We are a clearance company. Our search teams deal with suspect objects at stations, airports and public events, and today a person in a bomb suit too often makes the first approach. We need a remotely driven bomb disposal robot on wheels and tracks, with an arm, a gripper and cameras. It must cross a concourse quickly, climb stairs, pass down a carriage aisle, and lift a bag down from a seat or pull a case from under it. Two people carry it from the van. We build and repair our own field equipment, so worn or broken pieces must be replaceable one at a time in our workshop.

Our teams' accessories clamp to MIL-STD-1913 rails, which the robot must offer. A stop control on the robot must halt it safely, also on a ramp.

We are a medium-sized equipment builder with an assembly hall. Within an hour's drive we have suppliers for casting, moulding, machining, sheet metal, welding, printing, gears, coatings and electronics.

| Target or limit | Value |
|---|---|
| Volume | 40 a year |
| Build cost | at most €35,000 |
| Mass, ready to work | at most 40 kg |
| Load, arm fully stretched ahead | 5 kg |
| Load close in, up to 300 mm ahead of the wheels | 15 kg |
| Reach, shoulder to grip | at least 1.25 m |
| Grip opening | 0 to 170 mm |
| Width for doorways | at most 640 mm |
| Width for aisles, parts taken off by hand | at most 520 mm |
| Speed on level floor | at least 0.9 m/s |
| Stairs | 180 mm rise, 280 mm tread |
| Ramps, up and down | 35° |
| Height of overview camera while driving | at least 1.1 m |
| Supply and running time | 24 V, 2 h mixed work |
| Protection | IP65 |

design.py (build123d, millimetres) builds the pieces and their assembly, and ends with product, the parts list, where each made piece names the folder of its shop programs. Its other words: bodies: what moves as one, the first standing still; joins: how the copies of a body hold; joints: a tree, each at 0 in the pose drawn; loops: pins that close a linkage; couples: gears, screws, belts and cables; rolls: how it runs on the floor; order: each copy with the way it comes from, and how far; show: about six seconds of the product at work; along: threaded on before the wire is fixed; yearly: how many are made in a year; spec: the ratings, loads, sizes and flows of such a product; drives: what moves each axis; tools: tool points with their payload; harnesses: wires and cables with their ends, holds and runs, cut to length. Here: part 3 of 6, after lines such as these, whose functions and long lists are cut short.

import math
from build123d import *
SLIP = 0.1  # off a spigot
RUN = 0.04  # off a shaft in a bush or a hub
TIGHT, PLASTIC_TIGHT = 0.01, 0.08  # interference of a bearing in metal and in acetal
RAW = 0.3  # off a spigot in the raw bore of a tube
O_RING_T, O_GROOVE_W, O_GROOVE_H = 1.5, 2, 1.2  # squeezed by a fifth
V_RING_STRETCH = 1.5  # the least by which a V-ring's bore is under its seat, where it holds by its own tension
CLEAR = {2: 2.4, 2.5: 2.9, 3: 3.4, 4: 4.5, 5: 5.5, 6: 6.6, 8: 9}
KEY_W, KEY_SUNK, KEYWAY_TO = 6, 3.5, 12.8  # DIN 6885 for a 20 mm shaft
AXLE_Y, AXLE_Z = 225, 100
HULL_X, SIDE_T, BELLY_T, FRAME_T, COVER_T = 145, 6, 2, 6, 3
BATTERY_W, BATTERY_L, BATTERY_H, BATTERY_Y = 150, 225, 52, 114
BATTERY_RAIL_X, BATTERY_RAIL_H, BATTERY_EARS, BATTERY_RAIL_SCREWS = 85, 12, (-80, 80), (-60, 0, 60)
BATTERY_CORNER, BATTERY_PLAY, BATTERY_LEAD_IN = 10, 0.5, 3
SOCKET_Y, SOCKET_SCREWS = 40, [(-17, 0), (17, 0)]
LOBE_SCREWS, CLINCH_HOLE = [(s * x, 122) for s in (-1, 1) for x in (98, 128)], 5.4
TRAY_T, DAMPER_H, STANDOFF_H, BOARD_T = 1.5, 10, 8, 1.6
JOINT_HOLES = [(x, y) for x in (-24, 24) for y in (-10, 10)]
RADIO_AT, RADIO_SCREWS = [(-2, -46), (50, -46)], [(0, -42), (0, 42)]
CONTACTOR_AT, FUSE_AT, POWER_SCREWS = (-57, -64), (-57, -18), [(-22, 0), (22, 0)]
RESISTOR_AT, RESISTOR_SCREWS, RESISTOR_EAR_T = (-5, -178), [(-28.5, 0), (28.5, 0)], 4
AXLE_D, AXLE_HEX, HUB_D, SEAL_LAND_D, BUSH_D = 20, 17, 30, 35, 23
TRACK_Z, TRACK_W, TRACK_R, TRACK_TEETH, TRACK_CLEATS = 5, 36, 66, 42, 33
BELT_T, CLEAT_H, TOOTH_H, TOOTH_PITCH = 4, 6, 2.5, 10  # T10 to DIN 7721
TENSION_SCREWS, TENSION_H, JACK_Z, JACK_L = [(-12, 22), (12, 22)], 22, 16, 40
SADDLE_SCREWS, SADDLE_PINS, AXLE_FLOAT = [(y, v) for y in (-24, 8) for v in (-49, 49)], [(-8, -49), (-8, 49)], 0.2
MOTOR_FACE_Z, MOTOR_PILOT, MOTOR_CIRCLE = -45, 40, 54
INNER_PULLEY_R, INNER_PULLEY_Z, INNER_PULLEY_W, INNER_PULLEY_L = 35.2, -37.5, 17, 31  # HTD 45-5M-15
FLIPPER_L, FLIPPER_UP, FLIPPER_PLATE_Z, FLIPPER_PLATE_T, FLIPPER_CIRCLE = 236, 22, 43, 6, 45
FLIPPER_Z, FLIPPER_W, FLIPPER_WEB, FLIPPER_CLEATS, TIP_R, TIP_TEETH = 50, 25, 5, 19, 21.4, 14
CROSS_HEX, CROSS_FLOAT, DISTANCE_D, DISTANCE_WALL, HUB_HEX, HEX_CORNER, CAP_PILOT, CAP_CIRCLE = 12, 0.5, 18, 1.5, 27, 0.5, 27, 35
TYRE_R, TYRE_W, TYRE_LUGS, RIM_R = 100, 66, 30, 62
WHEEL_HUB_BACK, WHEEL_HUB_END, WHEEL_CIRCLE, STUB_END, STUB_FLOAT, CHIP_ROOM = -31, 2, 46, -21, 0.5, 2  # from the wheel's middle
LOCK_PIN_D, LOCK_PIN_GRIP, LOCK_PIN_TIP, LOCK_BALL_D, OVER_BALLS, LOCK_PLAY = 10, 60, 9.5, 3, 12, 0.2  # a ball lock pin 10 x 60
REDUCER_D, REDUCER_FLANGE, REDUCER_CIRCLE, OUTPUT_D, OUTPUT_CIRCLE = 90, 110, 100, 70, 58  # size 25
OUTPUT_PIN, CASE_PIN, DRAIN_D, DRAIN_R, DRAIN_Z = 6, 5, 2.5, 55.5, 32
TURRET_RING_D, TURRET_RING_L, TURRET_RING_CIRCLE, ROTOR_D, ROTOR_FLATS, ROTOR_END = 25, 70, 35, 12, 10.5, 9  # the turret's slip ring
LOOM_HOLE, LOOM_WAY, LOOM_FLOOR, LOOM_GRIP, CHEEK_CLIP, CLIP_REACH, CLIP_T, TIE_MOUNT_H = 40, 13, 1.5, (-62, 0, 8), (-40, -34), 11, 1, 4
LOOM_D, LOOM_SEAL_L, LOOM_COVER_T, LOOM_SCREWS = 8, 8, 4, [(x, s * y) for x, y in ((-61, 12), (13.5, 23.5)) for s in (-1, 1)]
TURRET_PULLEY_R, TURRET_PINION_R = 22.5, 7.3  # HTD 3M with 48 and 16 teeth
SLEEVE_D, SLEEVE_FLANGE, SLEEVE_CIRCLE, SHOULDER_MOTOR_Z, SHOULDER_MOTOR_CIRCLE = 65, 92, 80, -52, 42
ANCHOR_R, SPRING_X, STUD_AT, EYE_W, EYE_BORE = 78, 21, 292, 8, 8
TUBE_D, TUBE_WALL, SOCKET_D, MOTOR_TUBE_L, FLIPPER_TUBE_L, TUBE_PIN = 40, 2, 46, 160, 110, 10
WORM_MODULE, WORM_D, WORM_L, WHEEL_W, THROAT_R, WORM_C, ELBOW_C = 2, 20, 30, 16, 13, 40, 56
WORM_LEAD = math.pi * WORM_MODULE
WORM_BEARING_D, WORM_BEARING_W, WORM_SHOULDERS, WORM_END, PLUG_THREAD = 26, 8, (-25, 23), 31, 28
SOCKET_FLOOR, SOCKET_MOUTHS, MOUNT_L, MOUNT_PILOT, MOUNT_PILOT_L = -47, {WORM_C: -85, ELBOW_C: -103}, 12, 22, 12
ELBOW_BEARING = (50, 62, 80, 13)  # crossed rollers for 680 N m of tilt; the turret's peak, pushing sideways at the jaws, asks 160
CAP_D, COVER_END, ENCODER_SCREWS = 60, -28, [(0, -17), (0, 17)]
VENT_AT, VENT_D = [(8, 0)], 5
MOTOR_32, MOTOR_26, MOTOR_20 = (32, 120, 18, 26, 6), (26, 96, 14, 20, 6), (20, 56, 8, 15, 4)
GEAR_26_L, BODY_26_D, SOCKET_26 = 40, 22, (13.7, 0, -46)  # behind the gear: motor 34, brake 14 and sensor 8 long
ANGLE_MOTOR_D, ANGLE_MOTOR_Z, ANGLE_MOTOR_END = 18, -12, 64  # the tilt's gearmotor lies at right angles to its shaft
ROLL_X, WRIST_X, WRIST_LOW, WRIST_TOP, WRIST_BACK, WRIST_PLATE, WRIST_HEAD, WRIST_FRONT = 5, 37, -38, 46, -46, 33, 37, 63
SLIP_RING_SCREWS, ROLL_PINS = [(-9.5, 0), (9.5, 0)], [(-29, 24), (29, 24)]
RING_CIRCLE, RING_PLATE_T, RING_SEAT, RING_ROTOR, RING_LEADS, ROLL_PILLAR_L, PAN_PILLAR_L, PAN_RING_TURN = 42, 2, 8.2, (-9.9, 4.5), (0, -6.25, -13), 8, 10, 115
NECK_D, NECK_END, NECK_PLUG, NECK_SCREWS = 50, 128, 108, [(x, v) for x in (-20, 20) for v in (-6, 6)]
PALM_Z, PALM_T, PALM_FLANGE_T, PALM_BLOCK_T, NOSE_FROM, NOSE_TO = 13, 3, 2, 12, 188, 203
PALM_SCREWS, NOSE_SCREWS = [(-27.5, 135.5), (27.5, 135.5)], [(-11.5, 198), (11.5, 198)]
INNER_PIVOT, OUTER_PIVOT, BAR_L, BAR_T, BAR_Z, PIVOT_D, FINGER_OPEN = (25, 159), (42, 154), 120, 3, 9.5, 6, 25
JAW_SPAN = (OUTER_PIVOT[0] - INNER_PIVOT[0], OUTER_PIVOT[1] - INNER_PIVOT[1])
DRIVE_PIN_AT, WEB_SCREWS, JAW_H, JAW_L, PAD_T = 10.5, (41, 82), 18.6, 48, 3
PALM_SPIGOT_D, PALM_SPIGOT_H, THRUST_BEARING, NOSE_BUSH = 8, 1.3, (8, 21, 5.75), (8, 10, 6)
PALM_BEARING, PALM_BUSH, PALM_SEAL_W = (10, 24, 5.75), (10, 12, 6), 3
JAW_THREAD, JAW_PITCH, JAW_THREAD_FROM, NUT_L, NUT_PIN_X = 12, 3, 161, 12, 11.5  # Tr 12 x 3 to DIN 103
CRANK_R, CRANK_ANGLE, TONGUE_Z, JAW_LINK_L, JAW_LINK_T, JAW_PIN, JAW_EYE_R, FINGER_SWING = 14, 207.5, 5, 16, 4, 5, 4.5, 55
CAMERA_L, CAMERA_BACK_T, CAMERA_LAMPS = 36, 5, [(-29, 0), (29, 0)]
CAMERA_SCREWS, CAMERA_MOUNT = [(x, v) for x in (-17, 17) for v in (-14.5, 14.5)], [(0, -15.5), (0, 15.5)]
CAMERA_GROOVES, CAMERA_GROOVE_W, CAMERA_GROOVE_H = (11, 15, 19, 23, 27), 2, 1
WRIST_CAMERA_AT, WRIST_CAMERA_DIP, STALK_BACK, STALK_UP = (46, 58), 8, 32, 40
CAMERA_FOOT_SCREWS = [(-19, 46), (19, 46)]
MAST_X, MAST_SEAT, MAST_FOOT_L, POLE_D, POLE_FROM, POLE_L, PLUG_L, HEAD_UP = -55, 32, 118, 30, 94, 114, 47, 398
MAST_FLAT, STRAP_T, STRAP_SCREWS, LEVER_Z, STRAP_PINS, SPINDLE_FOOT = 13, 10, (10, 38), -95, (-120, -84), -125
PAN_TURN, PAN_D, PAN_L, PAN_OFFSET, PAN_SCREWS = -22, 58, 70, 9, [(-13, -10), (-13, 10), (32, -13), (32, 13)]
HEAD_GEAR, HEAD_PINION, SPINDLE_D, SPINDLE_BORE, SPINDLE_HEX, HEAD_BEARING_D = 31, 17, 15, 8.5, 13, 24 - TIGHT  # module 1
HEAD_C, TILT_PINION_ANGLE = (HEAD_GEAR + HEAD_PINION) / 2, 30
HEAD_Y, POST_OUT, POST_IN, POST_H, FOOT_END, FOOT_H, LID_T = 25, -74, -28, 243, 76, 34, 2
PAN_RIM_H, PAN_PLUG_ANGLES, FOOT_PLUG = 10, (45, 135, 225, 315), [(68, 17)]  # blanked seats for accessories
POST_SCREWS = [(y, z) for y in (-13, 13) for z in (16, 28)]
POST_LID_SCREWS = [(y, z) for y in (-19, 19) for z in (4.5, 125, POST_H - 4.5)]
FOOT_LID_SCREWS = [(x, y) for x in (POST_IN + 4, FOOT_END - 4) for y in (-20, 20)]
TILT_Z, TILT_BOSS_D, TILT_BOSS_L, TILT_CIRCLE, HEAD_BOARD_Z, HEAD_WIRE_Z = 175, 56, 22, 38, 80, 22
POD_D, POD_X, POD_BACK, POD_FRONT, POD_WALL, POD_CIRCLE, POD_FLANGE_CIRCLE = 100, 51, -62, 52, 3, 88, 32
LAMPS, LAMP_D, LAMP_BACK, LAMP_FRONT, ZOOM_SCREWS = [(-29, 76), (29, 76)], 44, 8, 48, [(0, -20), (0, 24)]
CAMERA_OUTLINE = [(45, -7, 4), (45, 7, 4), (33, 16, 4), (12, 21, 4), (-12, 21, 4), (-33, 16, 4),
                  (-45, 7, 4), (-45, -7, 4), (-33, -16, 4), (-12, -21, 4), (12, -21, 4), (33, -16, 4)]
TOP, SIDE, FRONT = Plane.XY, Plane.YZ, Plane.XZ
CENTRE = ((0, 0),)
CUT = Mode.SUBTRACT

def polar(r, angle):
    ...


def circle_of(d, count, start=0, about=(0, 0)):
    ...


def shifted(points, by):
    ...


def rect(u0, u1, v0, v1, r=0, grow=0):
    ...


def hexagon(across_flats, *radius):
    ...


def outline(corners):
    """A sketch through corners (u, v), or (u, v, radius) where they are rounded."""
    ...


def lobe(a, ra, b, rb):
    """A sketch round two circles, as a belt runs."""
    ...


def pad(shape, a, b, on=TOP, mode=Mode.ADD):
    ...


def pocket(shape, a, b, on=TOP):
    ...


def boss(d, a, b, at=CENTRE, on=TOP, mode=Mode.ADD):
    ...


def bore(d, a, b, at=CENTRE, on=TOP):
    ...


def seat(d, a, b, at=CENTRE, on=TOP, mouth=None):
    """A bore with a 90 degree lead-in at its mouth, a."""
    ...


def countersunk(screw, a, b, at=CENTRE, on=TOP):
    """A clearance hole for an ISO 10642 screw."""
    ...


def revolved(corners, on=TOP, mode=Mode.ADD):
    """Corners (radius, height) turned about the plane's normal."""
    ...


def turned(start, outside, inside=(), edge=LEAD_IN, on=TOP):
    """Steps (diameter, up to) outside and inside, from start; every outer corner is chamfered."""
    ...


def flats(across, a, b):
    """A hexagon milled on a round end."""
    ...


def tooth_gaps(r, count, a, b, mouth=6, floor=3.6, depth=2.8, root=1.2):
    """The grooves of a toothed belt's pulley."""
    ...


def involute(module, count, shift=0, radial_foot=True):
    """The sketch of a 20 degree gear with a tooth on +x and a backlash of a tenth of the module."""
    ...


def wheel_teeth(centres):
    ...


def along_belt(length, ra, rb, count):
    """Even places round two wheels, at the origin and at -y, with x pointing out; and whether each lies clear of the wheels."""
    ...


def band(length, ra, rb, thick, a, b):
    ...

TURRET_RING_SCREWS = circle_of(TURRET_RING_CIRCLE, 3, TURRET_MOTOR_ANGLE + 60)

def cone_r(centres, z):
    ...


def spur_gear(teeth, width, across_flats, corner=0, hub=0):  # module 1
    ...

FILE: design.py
def make_palm_plate():
    """y forward, like the fingers."""
    half = [(33.5, NECK_END + PALM_FLANGE_T + SLIP, 3), (34, 142, 8), (50, 146, 4), (50, 161, 4), (34, 168, 10), (19, 176, 12), (17.5, NOSE_TO + 1.5, 4)]
    with BuildPart() as plate:
        pad(half + [(-x, y, r) for x, y, r in half[::-1]], 0, PALM_T)
        bore(PIVOT_D, 0, PALM_T, [(s * x, y) for x, y in (INNER_PIVOT, OUTER_PIVOT) for s in (-1, 1)])
        bore(CLEAR[4], 0, PALM_T, PALM_SCREWS + NOSE_SCREWS)
        bore(PALM_SPIGOT_D, 0, PALM_SPIGOT_H + SLIP, PALM_SCREWS + NOSE_SCREWS)
    return plate.part


def make_jaw_screw():
    start, collar = NECK_END + 2.5, NECK_END + PALM_BLOCK_T + PALM_BEARING[2] + SLIP
    with BuildPart() as screw:
        turned(start, [(10 - RUN, collar), (19, collar + 2.5), (JAW_THREAD, JAW_THREAD_FROM - 2 * JAW_PITCH), (8.4, JAW_THREAD_FROM), (JAW_THREAD, NOSE_FROM), (NOSE_BUSH[0] - RUN, NOSE_FROM + 12)], edge=0.3)
        pocket(hexagon(MOTOR_26[4] + SLIP, HEX_CORNER), start, start + 9)
        bore(MOTOR_26[4], start, start + 12)
    return screw.part


NUT_PINS = [(-NUT_PIN_X, 0), (NUT_PIN_X, 0)]
CRANK_PIN = polar(CRANK_R, CRANK_ANGLE)


def nut_at(opening):
    """How far forward the jaw nut stands when the fingers are open by this angle."""
    (x, y), = shifted([polar(CRANK_R, CRANK_ANGLE - opening)], INNER_PIVOT)
    return y + math.sqrt(JAW_LINK_L ** 2 - (x - NUT_PIN_X) ** 2)


def make_jaw_nut():
    """A crosshead that slides between the palm plates"""
    waist = NUT_PIN_X - JAW_EYE_R - 0.4
    ear = [(waist, -NUT_L / 2, 0), (NUT_PIN_X + JAW_EYE_R, -3.5, JAW_EYE_R), (NUT_PIN_X + JAW_EYE_R, 3.5, JAW_EYE_R), (waist, NUT_L / 2, 0)]
    with BuildPart() as nut:
        pad(ear + [(-x, -y, r) for x, y, r in ear], -TONGUE_Z, TONGUE_Z)
        pad(rect(-waist, waist, -NUT_L / 2, NUT_L / 2), SLIP - PALM_Z, PALM_Z - SLIP)
        bore(JAW_THREAD, -NUT_L, NUT_L, on=FRONT)
        bore(JAW_PIN + RUN / 2, -TONGUE_Z, TONGUE_Z, NUT_PINS)
    return nut.part


def make_jaw_link():
    with BuildPart() as link:
        pad(lobe((0, 0), JAW_EYE_R, (0, JAW_LINK_L), JAW_EYE_R), 0, JAW_LINK_T)
        bore(JAW_PIN, 0, JAW_LINK_T, [(0, 0), (0, JAW_LINK_L)])
    return link.part


def make_finger_crank():
    """Pinned between the inner bars"""
    pins = circle_of(2 * DRIVE_PIN_AT, 2, 90)
    with BuildPart() as crank:
        for pin in pins:
            pad(lobe(pin, 5.5, CRANK_PIN, JAW_EYE_R), -TONGUE_Z, TONGUE_Z)
        pad(lobe(pins[0], 5.5, pins[1], 5.5), -BAR_Z, BAR_Z)
        bore(PIVOT_D + 0.05, -BAR_Z, BAR_Z)
        bore(4, -BAR_Z, BAR_Z, pins)
        bore(JAW_PIN + RUN / 2, -TONGUE_Z, TONGUE_Z, [CRANK_PIN])
    return crank.part


def make_inner_bar():
    with BuildPart() as bar:
        pad(lobe((0, 2 - DRIVE_PIN_AT), 7.5, (0, BAR_L), 7.5), 0, BAR_T)
        bore(8, 0, BAR_T, [(0, 0), (0, BAR_L)])
        bore(4, 0, BAR_T, circle_of(2 * DRIVE_PIN_AT, 2, 90))
        bore(CLEAR[5], 0, BAR_T, [(0, WEB_SCREWS[0])])
        countersunk(3, BAR_T, 0, [(0, WEB_SCREWS[1])])
    return bar.part


def make_outer_bar():
    waist = [(6, -6, 6), (6, 8, 6), (4.5, 14, 6), (4.5, BAR_L - 14, 6), (6, BAR_L - 8, 6), (6, BAR_L + 6, 6)]
    with BuildPart() as bar:
        pad(waist + [(-x, y, r) for x, y, r in waist[::-1]], 0, BAR_T)
        bore(8, 0, BAR_T, [(0, 0), (0, BAR_L)])
        countersunk(3, BAR_T, 0, [(0, BAR_L / 2)])
    return bar.part


def make_finger_web():
    with BuildPart() as web:
        pad(rect(-7.5, 5, 34, 92, 2), -BAR_Z, BAR_Z)
        bore(5, -BAR_Z, BAR_Z, [(0, WEB_SCREWS[0])])
        bore(3, -BAR_Z, BAR_Z, [(0, WEB_SCREWS[1])])
    return web.part


OUTER_BAR_Z = BAR_Z + 0.3


def make_bar_spacer():
    with BuildPart() as spacer:
        turned(-OUTER_BAR_Z, [(8, OUTER_BAR_Z)], [(3, OUTER_BAR_Z)], edge=0.3)
    return spacer.part


def make_jaw():
    """The origin is its inner pivot; its pad reaches the gripper's middle when the bars stand straight."""
    face, h = PAD_T - INNER_PIVOT[0], JAW_H / 2
    with BuildPart() as jaw:
        pad([(face, -6, 2), (24, -13, 5), (25, 0, 5), (face + 6, 40, 6), (face + 5, JAW_L, 2), (face, JAW_L)], -h, h)
        bore(PIVOT_D, -h, h, [(0, 0), JAW_SPAN])
        for s in (-1, 1):
            pocket([(face + 3, 7, 3.5), (13, 7, 3.5), (face + 3, 38, 3.5)], s * 3, s * h)
        bore(10, -h, h, [(-12.5, 21)])
        bore(7, -h, h, [(-1.5, 12.5)])
    return jaw.part


def make_jaw_pad():
    with BuildPart() as rubber:
        pad(rect(-3, JAW_L, -9, 9, 2), 0, PAD_T)
    return rubber.part


def make_pivot_pin():
    with BuildPart() as pin:
        revolved([(0, -PALM_Z), (2.7, -PALM_Z), ((PIVOT_D - 0.02) / 2, 0.3 - PALM_Z), ((PIVOT_D - 0.02) / 2, PALM_Z - 0.1), (6, PALM_Z - 0.1), (6, PALM_Z + 2.5, 2), (0, PALM_Z + 2.5)])
        bore(3, -PALM_Z, 10 - PALM_Z)
    return pin.part


# ---------------------------------------------------------------- cameras, mast and head
def camera_groove(s):
    """The ends of the floor of the grooves that rib an upper facet."""
    return [(s * x, v - CAMERA_GROOVE_H) for x, v, _ in CAMERA_OUTLINE[2:4]]


def make_camera_shell():
    with BuildPart() as shell:
        pad(CAMERA_OUTLINE, CAMERA_BACK_T, CAMERA_L)
        pocket(rect(-41, 41, -10, 10, 8), CAMERA_BACK_T, CAMERA_L - 4)
        bore(34, CAMERA_BACK_T, CAMERA_L - 4)
        for at, window, opening in ((CENTRE, 28, 24), (CAMERA_LAMPS, 19, 15)):
            bore(window, CAMERA_L - 2, CAMERA_L, at)
            bore(opening, CAMERA_L - 4, CAMERA_L, at)
        bore(CLEAR[3], CAMERA_BACK_T, CAMERA_L, CAMERA_SCREWS)
        for s in (-1, 1):
            a, b = (Vector(*end) for end in camera_groove(s))
            for z in CAMERA_GROOVES:
                pocket([(p.X, p.Y) for p in (2 * a - b, 2 * b - a, a + (0, 20))], z, z + CAMERA_GROOVE_W)
    return shell.part


def make_camera_back():
    with BuildPart() as back:
        pad(CAMERA_OUTLINE, 0, CAMERA_BACK_T)
        bore(9, 0, CAMERA_BACK_T)
        bore(3, 0, CAMERA_BACK_T, CAMERA_SCREWS)
        countersunk(4, CAMERA_BACK_T, 0, CAMERA_MOUNT)
        countersunk(3, 0, CAMERA_BACK_T, CAMERA_LAMPS)
    return back.part


def make_camera_foot():
    """The stalk is clamped against its upright."""
    up = WRIST_CAMERA_AT[1] - WRIST_TOP
    with BuildPart() as foot:
        pad([(-24, 0), (24, 0), (24, 4), (14, 4), (14, up + 7), (5, up + 7), (5, 4), (-24, 4)], -9, 9)
        countersunk(4, -4, 0, [(x, 0) for x, _ in CAMERA_FOOT_SCREWS], FRONT)
        bore(5, 5, 14, [(up, 0)], SIDE)
    return foot.part


def make_camera_stalk():
    back = -STALK_BACK
    with BuildPart() as stalk:
        pad([(-7, 7, 6), (7, 7, 6), (7, back, 6), (STALK_UP + 21, back), (STALK_UP + 21, back - 6, 2), (-7, back - 6, 10)], -7, 5, SIDE)
        pad(rect(-7, 7, 20, STALK_UP + 19), back - 6, back)
        bore(CLEAR[5], -7, 7, on=SIDE)
        bore(4, back - 6, back, shifted(CAMERA_MOUNT, (0, STALK_UP)))
        bore(8, back - 6, back, [(0, STALK_UP)])
    return stalk.part


def make_mast_foot():
    with BuildPart() as foot:
        turned(0, [(32, POLE_FROM - 4), (40, MAST_FOOT_L)], [(CLEAR[8], 30), (24, POLE_FROM), (POLE_D + SLIP, MAST_FOOT_L)])
        pocket(lobe((0, 66), 5, (0, 84), 5), -8, -20, SIDE)  # the loom enters here
        bore(4, 0, -20, [(0, 32.2)], FRONT)  # drains the bore
        bore(5, 0, -20, [(0, POLE_FROM + 12)], FRONT)
    return foot.part


def make_mast_pole():
    with BuildPart() as pole:
        boss(POLE_D, 0, POLE_L)
        bore(POLE_D - 2 * TUBE_WALL, 0, POLE_L)
        bore(5.2, 0, -POLE_D, [(0, 12)], FRONT)
    return pole.part


def make_pole_plug():
    with BuildPart() as plug:
        turned(-25, [(POLE_D - 2 * TUBE_WALL - RAW, 0), (32, PLUG_L)], [(20, -2), (10, PLUG_L)])
        pocket(rect(MAST_FLAT, 20, -20, 20), 0, PLUG_L)
        bore(5, 0, MAST_FLAT, [(0, z) for z in STRAP_SCREWS], SIDE)
        bore(6, 0, -16, [(0, 16)], SIDE)
        bore(13, -14, -16, [(0, 16)], SIDE)
    return plug.part


PLUG_UP = POLE_FROM + POLE_L


def make_mast_strap():
    head = HEAD_UP - PLUG_UP
    with BuildPart() as strap:
        pad([(-11, 0, 2), (11, 0, 2), (11, head + STRAP_PINS[1] + 8, 10), (-11, head + STRAP_PINS[1] + 8, 10)], 0, STRAP_T)
        countersunk(5, STRAP_T, 0, [(0, z) for z in STRAP_SCREWS])
        bore(CLEAR[6], 0, STRAP_T, [(0, head + LEVER_Z)])
        bore(4, 0, STRAP_T, [(0, head + z) for z in STRAP_PINS])
    return strap.part


SPINDLE_END = [(SPINDLE_D, 10), (11.5, 11.1), (12, 13)]  # the gear's seat and its circlip's groove


def make_pan_spindle():
    with BuildPart() as spindle:
        turned(SPINDLE_FOOT, [(32, -PAN_L - 2), (17.5, -PAN_L), *SPINDLE_END], [(RING_SEAT, 13)], edge=0.3)
        seat(11, SPINDLE_FOOT, -PAN_L)
        flats(SPINDLE_HEX - RUN, 0, 10)
        pocket(rect(MAST_FLAT, 20, -20, 20), SPINDLE_FOOT, -PAN_L)
        bore(6, 0, MAST_FLAT, [(0, LEVER_Z)], SIDE)
        bore(4 + RUN / 2, MAST_FLAT - 5.5, MAST_FLAT, [(0, z) for z in STRAP_PINS], SIDE)
    return spindle.part


PAN_WIRE_AT = (19, 15)
PAN_PLUGS = [Plane((PAN_OFFSET, 0, PAN_RIM_H / 2 - PAN_L), z_dir=(*polar(1, angle), 0)) for angle in PAN_PLUG_ANGLES]


def make_pan_housing():
    with BuildPart() as housing:
        boss(PAN_D, PAN_RIM_H - PAN_L, 0, [(PAN_OFFSET, 0)])
        boss(PAN_D - 1.5, -PAN_L, 0, [(PAN_OFFSET, 0)])
        for plane in PAN_PLUGS:
            bore(4, PAN_D / 2 - 10, PAN_D, on=plane)
        bore(21, -PAN_L, 0)
        seat(HEAD_BEARING_D, 0, -5)
        seat(HEAD_BEARING_D, -PAN_L, 5 - PAN_L)
        for s in (-1, 1):  # motor, leads and lightening
            pocket(lobe((HEAD_C, 0), 10.5, (PAN_WIRE_AT[0], s * PAN_WIRE_AT[1]), 6.5), -4 - MOTOR_20[1], 0)
            bore(9, -4 - MOTOR_20[1], 0, [(5, s * 17.5)])
        bore(3, 0, -10, PAN_SCREWS)
    return housing.part


def make_head_foot():
    with BuildPart() as foot:
        pad([(POST_IN, -HEAD_Y), (FOOT_END, -HEAD_Y, 4), (FOOT_END, HEAD_Y, 4), (POST_IN, HEAD_Y)], 0, FOOT_H)
        pocket(rect(POST_IN + 7, FOOT_END - 5, 2 - HEAD_Y, HEAD_Y - 2, 10), 3, FOOT_H)
        bore(21, 0, 3)
        bore(MOTOR_20[2], 0, 3, [(HEAD_C, 0), PAN_WIRE_AT])
        countersunk(3, 3, 0, PAN_SCREWS)
        bore(3, 0, 3, circle_of(RING_CIRCLE, 2, PAN_RING_TURN))
        countersunk(2, 3, 0, circle_of(MOTOR_20[3], 2, 0, (HEAD_C, 0)))
        bore(3, FOOT_H, FOOT_H - 9, FOOT_LID_SCREWS)
        bore(3, HEAD_Y - 10, HEAD_Y, FOOT_PLUG, FRONT)
        bore(4, POST_IN, POST_IN + 9, POST_SCREWS, SIDE)
        bore(14, POST_IN, POST_IN + 9, [(0, HEAD_WIRE_Z)], SIDE)
    return foot.part


def make_foot_lid():
    with BuildPart() as lid:
        pad([(POST_IN + 0.2, -HEAD_Y), (FOOT_END, -HEAD_Y, 4), (FOOT_END, HEAD_Y, 4), (POST_IN + 0.2, HEAD_Y)], 0, LID_T)
        bore(CLEAR[3], 0, LID_T, FOOT_LID_SCREWS)
    return lid.part


BRIDGE_SCREWS, TILT_PINION_AT = [(16, -5.5), (16, 5.5)], polar(HEAD_C, TILT_PINION_ANGLE)


def make_head_post():
    floor = POST_IN - 3
    with BuildPart() as post:
        pad([(-HEAD_Y, 0), (HEAD_Y, 0), (HEAD_Y, POST_H, 5), (-HEAD_Y, POST_H, 5)], POST_OUT, POST_IN, SIDE)
        for z0, z1 in ((7, 122), (128, POST_H - 7)):
            pocket(rect(2 - HEAD_Y, HEAD_Y - 2, z0, z1, 7), POST_OUT, floor, SIDE)
        pocket(rect(-14, 14, 115, 135), POST_OUT, floor, SIDE)
        bore(3, POST_OUT, POST_OUT + 9, POST_LID_SCREWS, SIDE)
        bore(21, floor, POST_IN, [(0, TILT_Z)], SIDE)
        bore(14, floor, POST_IN, [(0, HEAD_WIRE_Z)], SIDE)
        bore(CLEAR[4], floor, POST_IN, POST_SCREWS, SIDE)
        countersunk(3, floor, POST_IN, circle_of(TILT_CIRCLE, 4, 45, (0, TILT_Z)), SIDE)
        bore(3, floor, POST_IN, [(y, HEAD_BOARD_Z + z) for z, y in JOINT_HOLES] + [(y, TILT_Z + z) for z, y in shifted(BRIDGE_SCREWS, TILT_PINION_AT)], SIDE)
    return post.part


def make_post_lid():
    with BuildPart() as lid:
        pad([(-HEAD_Y, 0), (HEAD_Y, 0), (HEAD_Y, POST_H, 5), (-HEAD_Y, POST_H, 5)], 0, LID_T)
        bore(CLEAR[3], 0, LID_T, POST_LID_SCREWS)
    return lid.part


def make_head_gear():
    return spur_gear(HEAD_GEAR, 6, SPINDLE_HEX, hub=4)


def make_head_pinion():
    return spur_gear(HEAD_PINION, 6, MOTOR_20[4])


def make_tilt_bridge():
    with BuildPart() as bridge:
        pad(rect(-11, 21, -10, 10, 2), 0, 11)
        pocket(rect(-11, 11, -10, 10), 0, 8)
        bore(MOTOR_20[2], 8, 11)
        bore(CLEAR[3], 0, 11, BRIDGE_SCREWS)
        countersunk(2, 8, 11, circle_of(MOTOR_20[3], 2))
    return bridge.part


def make_tilt_boss():
    with BuildPart() as barrel:
        turned(0, [(TILT_BOSS_D, TILT_BOSS_L)], [(HEAD_BEARING_D, 5), (21, TILT_BOSS_L - 5), (HEAD_BEARING_D, TILT_BOSS_L)])
        bore(3, 0, 10, circle_of(TILT_CIRCLE, 4, 45))
    return barrel.part


def make_tilt_shaft():
    flange = POST_IN - POD_X + POD_D / 2
    with BuildPart() as shaft:
        turned(flange, [(44, -TILT_BOSS_L - 1), (17.5, -TILT_BOSS_L), *SPINDLE_END], [(SPINDLE_BORE, 13)], edge=0.3)
        flats(SPINDLE_HEX - RUN, 0, 10)
        countersunk(3, -TILT_BOSS_L - 1, flange, circle_of(POD_FLANGE_CIRCLE, 4, 45))
    return shaft.part


def make_camera_pod():
    """z forward and y up; the lamps' leads run down their stalks."""
    r, shelf = POD_D / 2, -27
    stalks = [Plane((0, 0, 17), x_dir=(0, 0, 1), z_dir=(x, y, 0)) for x, y in LAMPS]
    with BuildPart() as pod:
        revolved([(0, POD_BACK), (r, POD_BACK, 14), (r, POD_FRONT), (0, POD_FRONT)])
        for (x, y), stalk in zip(LAMPS, stalks):
            revolved([(0, LAMP_BACK), (LAMP_D / 2, LAMP_BACK, 5), (LAMP_D / 2, LAMP_FRONT, 1.5), (0, LAMP_FRONT)], Plane((x, y, 0)))
            pad(rect(-6, 20, -6, 6, 4), r - 4, r + 14, stalk)
        revolved([(0, POD_BACK + POD_WALL), (r - POD_WALL, POD_BACK + POD_WALL, 11), (r - POD_WALL, POD_FRONT), (0, POD_FRONT)], mode=CUT)
        boss(44, -r, 11 - r, on=SIDE)
        boss(9, POD_FRONT - 12, POD_FRONT, circle_of(POD_CIRCLE, 4, 45))
        boss(16, -shelf, r - 2, ZOOM_SCREWS, FRONT)
        bore(7, 4 - shelf, r, ZOOM_SCREWS, FRONT)
        bore(CLEAR[3], -shelf, r, ZOOM_SCREWS, FRONT)
        bore(4, POD_FRONT - 8, POD_FRONT, circle_of(POD_CIRCLE, 4, 45))
        bore(4, -r, 8 - r, circle_of(POD_FLANGE_CIRCLE, 4, 45), SIDE)
        bore(14, -r, 11 - r, on=SIDE)
        bore(36.3, 24, LAMP_FRONT, LAMPS)
        bore(32, LAMP_BACK + POD_WALL, 24, LAMPS)
        for stalk in stalks:
            bore(6, r - 6, r + 20, on=stalk)
    return pod.part


def make_pod_bezel():
    r = POD_D / 2
    with BuildPart() as bezel:
        revolved([(31, 0), (r, 0), (r, 14, 5), (38, 14), (28, 5), (28, 3), (31, 3)])
        bore(CLEAR[3], 0, 14, circle_of(POD_CIRCLE, 4, 45))
        bore(6, 6, 14, circle_of(POD_CIRCLE, 4, 45))
    return bezel.part


# ---------------------------------------------------------------- standard parts
CAP, BUTTON, SUNK = "Cap screw", "Button screw", "Countersunk screw"
SCREW_NORMS = {CAP: "ISO4762", BUTTON: "ISO7380", SUNK: "ISO10642"}
CAP_HEADS = {2.5: 4.5, 3: 5.5, 4: 7, 5: 8.5, 6: 10, 8: 13}
BUTTON_HEADS = {3: 5.7, 4: 7.6, 5: 9.5, 6: 10.5, 8: 14}
PITCHES = {2: 0.4, 2.5: 0.45, 3: 0.5, 4: 0.7, 5: 0.8, 6: 1, 8: 1.25, 12: 1, 20: 1, 28: 1}  # fine from M12
# Bore, inner ring, outside, width. A bearing is drawn as its two rings
BEARINGS = {"6000": (10, 15.1, 26, 8), "6802": (15, 17.9, 24, 5), "6803": (17, 19.9, 26, 5), "6900": (10, 13.8, 22, 6), "7000": (10, 15.1, 26, 8), "6807": (35, 39, 47, 7),
            "6906": (30, 36, 47, 9), "6811": (55, 61, 72, 9), "6813": (65, 72, 85, 10), "CRBH3510": (35, 45, 60, 10), "CRBH5013": ELBOW_BEARING}
CIRCLIPS = {12: (11.5, 16, 1), 16: (15.2, 20, 1), 20: (19, 23.5, 1.2), 30: (28.6, 36, 1.5), 35: (33, 42, 1.5), 55: (52, 61, 2)}  # DIN 471: groove, mean outside, thickness
# Bore, hole, length. Those in outer walls are a little tight on their sleeved leads
GROMMETS = {"Trunk grommet": (6.5, 12, 4), "Tube grommet": (6, 12, 4), "Link grommet": (5.5, 9, 5), "Board grommet": (6, 9, 5), "Cap grommet": (6, 9, 8), "Wrist grommet": (4.5, 9, 4),
            "Bus grommet": (5.5, 8, 4), "Collar grommet": (4.5, 8, 6), "Lead grommet": (4, 8, 4), "Wall grommet": (5.5, 10, 2), "Head grommet": (11, 14, 10),
            "Plug grommet": (12, 16, 2), "Pole grommet": (5.5, 10, 4), "Spindle grommet": (5.5, 11, 4)}
WASHERS = {"3x9": (3.2, 9, 0.8), "5x12": (5.3, 12, 1), "6x18": (6.4, 18, 1.6)}


def make_screw(kind, d, length):
    r = d / 2
    if kind == CAP:
        head = [(r, 0), (CAP_HEADS[d] / 2, 0), (CAP_HEADS[d] / 2, 0.9 * d), (CAP_HEADS[d] / 2 - 0.1 * d, d), (0, d)]
    elif kind == BUTTON:
        head = [(r, 0), (BUTTON_HEADS[d] / 2, 0), (BUTTON_HEADS[d] / 2, 0.08 * d), (0.75 * d, 0.42 * d, 0.6 * d), (0.4 * d, 0.55 * d), (0, 0.55 * d)]
    else:
        head = [(r, -0.62 * d), (1.12 * d, 0), (0, 0)]
    with BuildPart() as screw:
        revolved([(0, -length), (0.4 * d, -length), (r, 0.1 * d - length), *head])
        pocket(hexagon((0.8 if kind == CAP else 0.62) * d), head[-1][1], head[-1][1] - 0.45 * d)
    return screw.part


def make_ring(inside, outside, width, edge=0):
    with BuildPart() as ring:
        turned(0, [(outside, width)], [(inside, width)], edge)
    return ring.part


def make_inner_ring(size):
    inside, between, _, width = BEARINGS[size]
    return make_ring(inside - TIGHT, between, width, 0.3)  # the bore at its lower limit


def make_outer_ring(size):
    _, between, outside, width = BEARINGS[size]
    return make_ring(between + SLIP, outside, width, 0.3)


def make_thrust_bearing(inside, outside, width):  # its cage and washers are drawn as one ring
    return make_ring(inside, outside, width - RUN, 0.3)


def make_circlip(shaft):
    with BuildPart() as clip:
        add(make_ring(*CIRCLIPS[shaft]))
        pocket(rect(0, shaft, -1, 1), 0, 2)
    return clip.part


def make_o_ring(inside):
    with BuildPart() as ring:
        Torus((inside + O_RING_T) / 2, O_RING_T / 2)
    return ring.part


def make_v_ring(inside, outside, width):  # as fitted, with its lip pressed back
    r, lip = inside / 2, outside / 2
    free = r - V_RING_STRETCH / 2
    with BuildPart() as ring:
        revolved([(free, 0), (r + 4, 0), (r + 4, width - 4.5), (r + 2, width - 4), (lip, width - 0.8), (lip, width), (lip - 1, width), (r, width - 3.5), (free, width - 3.5)])
    return ring.part


def make_jack_screw():
    with BuildPart() as screw:
        turned(-JACK_L, [(6, 0), (11.5, 4)], edge=0.6)
        flats(10, 0, 4)
    return screw.part


def make_set_screw():
    with BuildPart() as screw:
        turned(-6, [(4, 0)], edge=0.4)
        pocket(hexagon(2), -2.5, 0)
    return screw.part


def make_lock_nut():
    with BuildPart() as nut:
        turned(0, [(11.5, 5.2)], [(6, 5.2)], edge=0.6)
        flats(10, 0, 5.2)
    return nut.part


def make_round(d, length):
    with BuildPart() as pin:
        turned(0, [(d, length)], edge=0.4)
    return pin.part


def make_dowel(d, length):
    return make_round(d - RUN / 2, length)


def make_clinch_nut():
    with BuildPart() as nut:
        turned(-0.9, [(CLINCH_HOLE, 0), (7.9, 2)], [(4, 2)], edge=0)
    return nut.part


def make_insert():
    with BuildPart() as insert:
        turned(-6, [(4, 0)], [(3, 0)], edge=0)
    return insert.part


def make_key(length):
    with BuildPart() as key:
        pad(lobe((0, (KEY_W - length) / 2), KEY_W / 2, (0, (length - KEY_W) / 2), KEY_W / 2), 0, KEY_W)
    return key.part


def make_pillar(length):
    """Hexagon spacer, M3 male and female."""
    with BuildPart() as pillar:
        pad(hexagon(5.5), 0, length)
        boss(3, -3 if length <= 10 else -5, 0)
        bore(3, length, max(length - 7, 0.5))
    return pillar.part


def make_flanged_bush(inside, outside, flange, length):
    wall = (outside - inside) / 2
    with BuildPart() as bush:
        turned(wall - length, [(outside + 4 * TIGHT, 0), (flange, wall)], [(inside, wall)], edge=0.3)
    return bush.part


def make_grommet(name):
    inside, hole, wall = GROMMETS[name]
    with BuildPart() as grommet:
        turned(-wall, [(hole, 0), (hole + 3, 2)], [(inside, 2)])
    return grommet.part


def make_loom_seal():  # as squeezed
    half = LOOM_WAY / 2
    with BuildPart() as seal:
        pad(rect(-half, half, -half, half), -LOOM_SEAL_L / 2, LOOM_SEAL_L / 2, SIDE)
        bore(LOOM_D, -LOOM_SEAL_L, LOOM_SEAL_L, on=SIDE)
    return seal.part


def make_p_clip(cable):
    """Its screw stands at the origin, and the cable runs along x on the -y side."""
    middle = [(-CLIP_REACH, cable / 2 + CLIP_T)]
    with BuildPart() as clip:
        pad(rect(-4, 4, -CLIP_REACH, 4), 0, 2 * CLIP_T)
        boss(cable + 2 * CLIP_T, -4, 4, middle, SIDE)
        bore(cable, -4, 4, middle, SIDE)
        bore(CLEAR[3], 0, 2 * CLIP_T)
    return clip.part


def make_tie_mount():
    with BuildPart() as mount:
        pad(rect(-5, 5, -5, 5, 2), 0, 1)
        pad(rect(-4, 4, -2.5, 2.5), 1, TIE_MOUNT_H)
        pocket(rect(-2.5, 2.5, -2.5, 2.5), 1, TIE_MOUNT_H - 1.2)
    return mount.part


def make_disc_spring():
    """Squeezed from 3.15 to 2.5 it presses the wheel onto its cone with 6.5 kN. The clutch runs in the worm's grease:
    at a friction of 0.08 to 0.12 the elbow's slips at 136 to 204 N m, and those of wrist and flippers at 66 to 100."""
    with BuildPart() as spring:
        revolved([(10.2, 0.25), (19.5, 0), (20, 0), (20, 2.25), (10.7, 2.5), (10.2, 2.5)])
    return spring.part


def make_clutch_nut():
    with BuildPart() as nut:
        turned(0, [(32, 6)], [(20, 6)], edge=0.3)
        with PolarLocations(16, 4):
            Box(4, 4, 12, mode=CUT)
    return nut.part


def make_thumb_screw(length, neck):
    with BuildPart() as screw:
        turned(-length, [(5, 0), (10, neck), (14, neck + 8)])
        bore(1.6, neck, neck + 8, circle_of(14.6, 16))
    return screw.part


def make_eye_bolt():
    with BuildPart() as bolt:
        turned(-8, [(6, 0), (12, 4)])
        with Locations(Pos(0, 0, 12) * Rot(0, 90, 0)):
            Torus(8.5, 2.5)
    return bolt.part


def make_clamp_lever():
    with BuildPart() as lever:
        turned(-17, [(6, 0), (12, 14), (17, 32)], edge=1)
        pad([(0, 20), (66, 38, 2), (65, 44, 2), (0, 31)], -4.5, 4.5, SIDE)
    return lever.part


def make_lock_pin():
    """Its two balls sink into the shank while the button in its grip is pressed"""
    with BuildPart() as pin:
        turned(-LOCK_PIN_GRIP - LOCK_PIN_TIP, [(LOCK_PIN_D - RUN, 0), (16, 4), (11, 16), (16, 20), (7, 25)])
        with Locations((0, 0, -LOCK_PIN_GRIP - LOCK_BALL_D / 2)), PolarLocations((OVER_BALLS - LOCK_BALL_D) / 2, 2):
            Sphere(LOCK_BALL_D / 2)
    return pin.part

# ---------------------------------------------------------------- bought units
def make_tyre():
    """Bars across the crown, and blocks on the shoulders between them."""
    w, crown = TYRE_W / 2, TYRE_R - 5
    bar = [(crown - 4, -14), (TYRE_R - 1, -14), (TYRE_R, -5), (TYRE_R, 5), (TYRE_R - 1, 14), (crown - 4, 14)]
    block = [(crown - 5, 12), (TYRE_R - 1, 12), (TYRE_R - 4, 25), (TYRE_R - 11, w), (TYRE_R - 20, w), (TYRE_R - 20, w - 4), (crown - 9, 24)]
    with BuildPart() as tyre:
        revolved([(RIM_R, -24), (RIM_R + 5, -24), (RIM_R + 10, 1 - w, 6), (crown - 4, 1 - w, 12), (crown + 1, 0, 90), (crown - 4, w - 1, 12), (RIM_R + 10, w - 1, 6), (RIM_R + 5, 24), (RIM_R, 24),
                  (RIM_R, 20), (RIM_R + 7, 20), (RIM_R + 12, w - 5, 3), (crown - 7, w - 5, 9), (crown - 2, 0, 90), (crown - 7, 5 - w, 9), (RIM_R + 12, 5 - w, 3), (RIM_R + 7, -20), (RIM_R, -20)])
        step = 360 / TYRE_LUGS
        lugs = [Rot(0, 0, step * (k + shift - 0.225)) * Location(Plane.XZ) * outline(corners).face()
                for corners, shift in ((bar, 0), (block, 0.5), ([(r, -z) for r, z in block], 0.5)) for k in range(TYRE_LUGS)]
        revolve(lugs, Axis.Z, 0.45 * step)
    return tyre.part


def make_rim():
    with BuildPart() as rim:
        turned(-27, [(2 * RIM_R + 9, -24), (2 * RIM_R, 24), (2 * RIM_R + 9, 27)], [(2 * RIM_R - 6, -3), (32, 3), (2 * RIM_R - 6, 27)])
        bore(24, -3, 3, circle_of(88, 5))
        bore(CLEAR[5], -3, 3, circle_of(WHEEL_CIRCLE, 5, 36))
    return rim.part


def track(length, ra, rb, width, cleats, cleat_l):
    """Its teeth are drawn on the free runs only"""
    tooth = outline([(0.5, -2.8), (0.5, 2.8), (-TOOTH_H, 1.75), (-TOOTH_H, -1.75)]).face()
    teeth = round((2 * length + math.pi * (ra + rb)) / TOOTH_PITCH)
    gap = outline([(-2, -cleat_l / 2 + 2), (CLEAT_H + 1, -cleat_l / 2 - 2), (CLEAT_H + 1, cleat_l / 2 + 2), (-2, cleat_l / 2 - 2)]).face()
    with BuildPart() as belt:
        band(length, ra + BELT_T, rb + BELT_T, CLEAT_H, 0, width)
        pocket(Sketch([place * gap for place, _ in along_belt(length, ra + BELT_T, rb + BELT_T, cleats)]), 0, width)
        band(length, ra, rb, BELT_T, 0, width)
        pad(Sketch([place * tooth for place, free in along_belt(length, ra, rb, teeth) if free]), 0, width)
        band(length, ra - 2.4, rb - 2.4, 3, width / 2 - 3, width / 2 + 3)
    return belt.part


def make_main_track():
    return track(2 * AXLE_Y, TRACK_R, TRACK_R, TRACK_W, TRACK_CLEATS, 11)


def make_flipper_track():
    return track(FLIPPER_L, TRACK_R, TIP_R, FLIPPER_W, FLIPPER_CLEATS, 11)


def make_belt(length, ra, rb, thick, width):  # without its teeth
    with BuildPart() as belt:
        band(length, ra, rb, thick, 0, width)
    return belt.part


def make_inner_pulley():
    with BuildPart() as pulley:
        turned(0, [(76, 0.8), (2 * INNER_PULLEY_R, INNER_PULLEY_W - 0.8), (76, INNER_PULLEY_W), (32, INNER_PULLEY_L)], [(AXLE_HEX - 1, INNER_PULLEY_L)])
        tooth_gaps(INNER_PULLEY_R, 45, 0.8, INNER_PULLEY_W - 0.8, 3.4, 2.2, 2.2, 0)
        pocket(hexagon(AXLE_HEX), 0, INNER_PULLEY_L)
    return pulley.part


def make_turret_pulley():
    with BuildPart() as pulley:
        turned(0, [(2 * TURRET_PULLEY_R, 8), (2 * TURRET_PULLEY_R + 4, 9)], [(25, 9)], edge=0)
        pad(rect(11.5, 13, -6, 6), 0, 9)
        tooth_gaps(TURRET_PULLEY_R, 48, 0, 8, 2.1, 1.2, 1.2, 0)
    return pulley.part


def make_turret_pinion():
    with BuildPart() as pulley:
        turned(0, [(18, 1), (2 * TURRET_PINION_R, 9)], edge=0)
        tooth_gaps(TURRET_PINION_R, 16, 1, 9, 2.1, 1.2, 1.2, 0)
        pocket(hexagon(MOTOR_32[4]), 0, 9)
    return pulley.part


def make_worm():
    """Its right-handed groove passes z = 0 on the +x side"""
    r, start = WORM_D / 2, SOCKET_FLOOR - MOUNT_L + 3
    half = [(r + h, WORM_LEAD / 4 + h * math.tan(math.radians(20))) for h in (-1.25 * WORM_MODULE, 1.2 * WORM_MODULE)]
    with BuildPart() as worm:
        turned(start, [(10, WORM_SHOULDERS[0]), (13, -WORM_L / 2), (WORM_D + 2 * WORM_MODULE, WORM_L / 2), (13, WORM_SHOULDERS[1]), (10, WORM_END)], edge=0.3)
        pocket(hexagon(MOTOR_32[4] + AXLE_FLOAT, HEX_CORNER), start, start + 9.5)
        groove = Plane.XZ * outline(half + [(u, -v) for u, v in half[::-1]])
        one_turn = sweep(groove, Edge.make_helix(WORM_LEAD, WORM_LEAD, r), is_frenet=True, mode=Mode.PRIVATE)
        for k in range(-3, 3):
            add(Pos(0, 0, k * WORM_LEAD) * one_turn, clean=False, mode=CUT)
    return worm.part


def make_worm_wheel(c):
    """Its teeth are throated round the worm, and its bore is the clutch's cone"""
    count, half = wheel_teeth(c), WHEEL_W / 2
    with BuildPart() as wheel:
        loft([Pos(0, 0, z) * Rot(0, 0, math.degrees(2 * z / WORM_D / count)) * involute(WORM_MODULE, count, THROAT_R - math.sqrt(THROAT_R ** 2 - z ** 2), radial_foot=False)
              for z in (-half, -half / 2, 0, half / 2, half)], ruled=True)
        revolved([(0, -half), (cone_r(c, -half), -half), (cone_r(c, half), half), (0, half)], mode=CUT)
    return wheel.part


def make_travel_motor():
    with BuildPart() as motor:
        turned(-98, [(60, -82), (80, -44), (66, 0), (MOTOR_PILOT - RUN, 3)], [(0, -12), (AXLE_D + SLIP, 3)], edge=1)
        bore(5, 0, -10, circle_of(MOTOR_CIRCLE, 4, 45))
    return motor.part


def make_travel_motor_shaft():
    with BuildPart() as shaft:
        turned(-11.9, [(AXLE_D, INNER_PULLEY_Z - MOTOR_FACE_Z)])
        pad(hexagon(AXLE_HEX + 4 * TIGHT), INNER_PULLEY_Z - MOTOR_FACE_Z, 22)
    return shaft.part


def make_shoulder_motor():
    with BuildPart() as motor:
        turned(-90, [(58, -50), (52, 0), (28 - RUN, 3)], [(0, -12), (12 + SLIP, 3)])
        bore(5, 0, -10, circle_of(SHOULDER_MOTOR_CIRCLE, 4, 45))
    return motor.part


def make_shoulder_motor_shaft():
    with BuildPart() as shaft:
        turned(-11.9, [(12 - RUN, 28)])
        pad(rect(4, 7.5, -2, 2), 9, 27)
    return shaft.part


def motor_screws(size):
    return circle_of(size[3], 2) if size == MOTOR_20 else circle_of(size[3], 4, 45)


def gearmotor_case(size, length, *steps):
    """Steps of the case behind the gear, then the gear with its pilot and its tapped holes."""
    d, _, pilot, _, flats_across = size
    turned(-length, [*steps, (d, 0), (pilot - RUN, 1.5)], edge=0.3)
    bore(1.25 * flats_across + SLIP, -8, 1.5)
    bore(2 if size == MOTOR_20 else 3, 0, -7, motor_screws(size))


def make_gearmotor(size):
    with BuildPart() as motor:
        gearmotor_case(size, size[1], (size[0] - 2, -0.45 * size[1]))
    return motor.part


def make_gripper_gearmotor():
    """Its socket lies behind the gear, and faces the tail"""
    x, _, mouth = SOCKET_26
    with BuildPart() as motor:
        pad(rect(0, x + 2.5, -4.2, 4.2), mouth, -GEAR_26_L)
        gearmotor_case(MOTOR_26, MOTOR_26[1], (BODY_26_D, -GEAR_26_L))
    return motor.part


def make_tilt_gearmotor():
    """The head gearmotor with a bevel stage"""
    half = MOTOR_20[0] / 2
    with BuildPart() as motor:
        pad(rect(-half, half, -half, half, 2), ANGLE_MOTOR_Z - half, ANGLE_MOTOR_Z + half)
        boss(ANGLE_MOTOR_D, half, ANGLE_MOTOR_END, [(0, ANGLE_MOTOR_Z)], SIDE)
        gearmotor_case(MOTOR_20, -ANGLE_MOTOR_Z - half)
    return motor.part


def make_gearmotor_shaft(size, length):
    with BuildPart() as shaft:
        boss(1.25 * size[4], -7.9, 2)
        pad(hexagon(size[4] + 4 * TIGHT, HEX_CORNER), 2, length)
    return shaft.part


def make_reducer_case(ring, pins=()):
    """Circular spline and the crossed roller bearing's outer ring; z = 0 is the output's face"""
    with BuildPart() as case:
        turned(-36, [(REDUCER_D - RUN, -16), (REDUCER_FLANGE, -8), (REDUCER_D, -2)], [(25.1, -30.1), (50.2, -14.1), (ring + 0.06, -2)])
        bore(CLEAR[4], -16, -8, circle_of(REDUCER_CIRCLE, 8))
        for x, y in pins:
            bore(CASE_PIN, -16, -8, [(-x, y)])
    return case.part


def make_reducer_output(ring, pins=()):
    """Flexspline and the bearing's inner ring."""
    with BuildPart() as output:
        turned(-30, [(50, -14), (ring - RUN, 0)], [(44, 0)])
        bore(6, 0, -12, circle_of(OUTPUT_CIRCLE, 6, 30))
        for x, y in pins:
            bore(OUTPUT_PIN, 0, -7, [(-x, y)])
    return output.part


def make_hollow_wave_generator():
    with BuildPart() as generator:
        turned(-50, [(25, -30), (43.9, -18)], [(18, -18)])
        pocket(rect(11.5, 13, -6, 6), -50, -40)
    return generator.part


def make_keyed_wave_generator():
    with BuildPart() as generator:
        turned(-36, [(25, -30), (43.9, -18), (22, 13)], [(0, -10), (12, 13)])
        pocket(rect(0, 7.8, -2, 2), -10, 13)
    return generator.part


def make_spring_tube():
    """From its eye, along -y."""
    with BuildPart() as tube:
        turned(5, [(7, 14), (15, 165)], [(0, 16), (5.1, 165)], edge=1, on=FRONT)
        boss(14, -EYE_W / 2, EYE_W / 2)
        bore(EYE_BORE, -EYE_W, EYE_W)
    return tube.part


def make_spring_rod():
    with BuildPart() as rod:
        turned(-195, [(5, -20), (7, -5)], on=FRONT)
        boss(14, -EYE_W / 2, EYE_W / 2)
        bore(EYE_BORE, -EYE_W, EYE_W)
    return rod.part


def make_encoder():
    with BuildPart() as case:
        turned(0, [(40, 7)], [(22.1, 7)])
        bore(CLEAR[2.5], 0, 7, ENCODER_SCREWS)
        bore(4.8, 4, 7, ENCODER_SCREWS)
    return case.part


def make_slip_ring():
    with BuildPart() as case:
        turned(-16, [(12.5, -2), (24, 0)], [(0, -10), (8.1, 0)], edge=0.3)
        bore(CLEAR[2.5], -2, 0, SLIP_RING_SCREWS)
    return case.part


def make_turret_slip_ring():
    with BuildPart() as case:
        turned(-TURRET_RING_L, [(TURRET_RING_D, -3), (44, 0), (16 - SLIP, 2)], [(0, -20), (ROTOR_D + SLIP, 2)])
        bore(CLEAR[3], -3, 0, TURRET_RING_SCREWS)
    return case.part


def make_turret_slip_ring_rotor():
    with BuildPart() as rotor:
        turned(SLIP - 20 - COVER_T, [(ROTOR_D, ROTOR_END)])
        for s in (-1, 1):
            pocket(rect(s * ROTOR_FLATS / 2, s * ROTOR_D, -ROTOR_D, ROTOR_D), 0, ROTOR_END)
    return rotor.part


def make_camera_module():
    """A board camera between two lamps."""
    with BuildPart() as module:
        pad(rect(-38, 38, -8.5, 8.5, 6), 12, 14)
        boss(6, 0, 12, CAMERA_LAMPS)
        boss(13, 14, 27, CAMERA_LAMPS)
        turned(14, [(21, 28)], [(0, 26), (12, 28)])
        bore(3, 0, 7, CAMERA_LAMPS)
    return module.part


def make_zoom_camera():
    with BuildPart() as camera:
        pad(rect(-22, 22, -27, 25, 3), -32, 36)
        turned(36, [(46, 50)], [(0, 47), (34, 50)], edge=1)
        bore(3, 27, 19, ZOOM_SCREWS, FRONT)
    return camera.part


def make_lamp():
    with BuildPart() as lamp:
        revolved([(0, 0), (18, 0), (18, 21), (15, 21), (9, 23, 12), (0, 23)])
    return lamp.part


def make_battery():
    with BuildPart() as pack:
        pad(rect(-BATTERY_W / 2, BATTERY_W / 2, -BATTERY_L / 2, BATTERY_L / 2, BATTERY_CORNER), 2, BATTERY_H)
        fillet(pack.edges().group_by(Axis.Z)[-1], 5)
        chamfer(pack.edges().group_by(Axis.Z)[0], BATTERY_LEAD_IN)
        for y in BATTERY_EARS:
            pad(rect(-BATTERY_RAIL_X - 8, BATTERY_RAIL_X + 8, y - 12, y + 12, 5), BATTERY_RAIL_H, BATTERY_RAIL_H + 10)
        bore(CLEAR[5], 0, BATTERY_H, [(s * BATTERY_RAIL_X, y) for s in (-1, 1) for y in BATTERY_EARS])
        seat(24.2, 2, 13, [(0, SOCKET_Y - BATTERY_Y)], mouth=24.2 + 2 * BATTERY_LEAD_IN)
    return pack.part


def make_battery_socket():
    with BuildPart() as socket:
        turned(-12, [(22, 0), (24, COVER_T + 12)])
        pad(rect(-22, 22, -14, 14, 6), -3, 0)
        bore(CLEAR[3], -3, 0, SOCKET_SCREWS)
    return socket.part


def make_main_switch():
    with BuildPart() as switch:
        turned(-14, [(12, 0), (24, 26)], [(0, 16), (8, 26)], edge=1)
    return switch.part


def make_switch_knob():
    with BuildPart() as knob:
        revolved([(0, 16), (4, 16), (4, 28), (16, 28), (16, 38, 6), (0, 38)])
    return knob.part


def make_vent():
    with BuildPart() as vent:
        turned(-3, [(VENT_D, 0), (8, 2), (VENT_D, 9)], [(2.5, 6), (0, 9)])
        bore(1.5, -VENT_D, VENT_D, [(0, 5)], SIDE)
    return vent.part


def make_antenna():
    with BuildPart() as antenna:
        revolved([(0, -20), (6, -20), (6, 0), (11, 0), (11, 14), (7, 18), (7, 100), (8, 102), (8, 128), (5.5, 134), (4.5, 230), (2.5, 305, 2), (0, 305)])
    return antenna.part


def make_radio():
    with BuildPart() as radio:
        pad(rect(-24, 24, -36, 36, 3), 0, 18)
        pad(rect(-7, 7, -47, 47, 3), 0, 2)
        bore(CLEAR[4], 0, 2, RADIO_SCREWS)
    return radio.part


def power_unit(height):
    """A body on two ears"""
    with BuildPart() as unit:
        pad(rect(-17, 17, -13, 13, 3), 0, height)
        pad(rect(-27, 27, -6, 6, 3), 0, 2)
        bore(CLEAR[4], 0, 2, POWER_SCREWS)
    return unit.part


def make_contactor():
    return power_unit(28)


def make_fuse_holder():
    return power_unit(18)


def make_brake_resistor():
    with BuildPart() as resistor:
        pad(rect(-33, 33, -30, 30, 4), 0, RESISTOR_EAR_T)
        pad(rect(-23, 23, -30, 30, 2), RESISTOR_EAR_T, 25)
        bore(CLEAR[4], 0, RESISTOR_EAR_T, RESISTOR_SCREWS)
    return resistor.part


def make_damper():
    with BuildPart() as damper:
        turned(0, [(10, DAMPER_H)], [(3, 4), (0, DAMPER_H - 4), (3, DAMPER_H)], edge=0)
    return damper.part


# ---------------------------------------------------------------- where each copy goes, in the order of assembly
# Every screw, plug and nut but the hand screws goes in with a thread locker that also seals its hole. Lids, caps, camera shells and
# the elbow drum are bedded in a sealant that stays soft. Neither is drawn or listed as a join
PLACES, BODIES, JOINS, GROUPS, STANDARD, ANCHORS = {}, {"hull": []}, [], [], {}, {}
JOINTS, COUPLES, LOOPS, DRIVES, WHEELS = [], [], [], [], []
HOME, UP, DOWN = Location(), (0, 0, 1), (0, 0, -1)


def lift(z):
    return Pos(0, 0, z)


def flip(z=0):
    return Pos(0, 0, z) * Rot(0, 180, 0)


def spin(angle):
    return Rot(0, 0, angle)


def spot(frame, *point):
    return [round(v, 3) for v in (frame * Pos(*(point or (0, 0, 0)))).position]


def heading(frame, *way):
    return [round(v, 5) for v in (frame * Pos(*(way or UP))).position - frame.position]


def copy_of(piece, body, place):
    PLACES.setdefault(piece, []).append(place)
    name = f"{piece}-{len(PLACES[piece])}"
    BODIES.setdefault(body, []).append(name)
    return name


def standard(piece, norm, **facts):
    STANDARD[piece] = {"bought": norm, **facts}
    return piece


def join(a, b, how="press"):
    JOINS.append([a, b, how])
    return a


def hinge(name, on, moves, frame, span=None, **facts):
    JOINTS.append({"name": name, "type": "hinge", "on": on, "moves": moves, "at": spot(frame), "axis": heading(frame), **({"range": span} if span else {}), **facts})


def couple(follows, drive, between, **facts):
    COUPLES.append({"follows": follows, "drive": drive, "between": between, **facts})


def driven(joint, by, rated, peak, speed, brake=True):
    """The brake is a spring brake on the motor, which closes when the power goes."""
    DRIVES.append({"joint": joint, "by": by, "rated": rated, "peak": peak, "speed": speed, "brake": brake})


def threads(d, points, a, b, male=False, pitch=None, on=TOP):
    return [{"male": male, "d": d, "pitch": pitch or PITCHES[d], "from": spot(Location(on), u, v, a), "to": spot(Location(on), u, v, b)} for u, v in points]
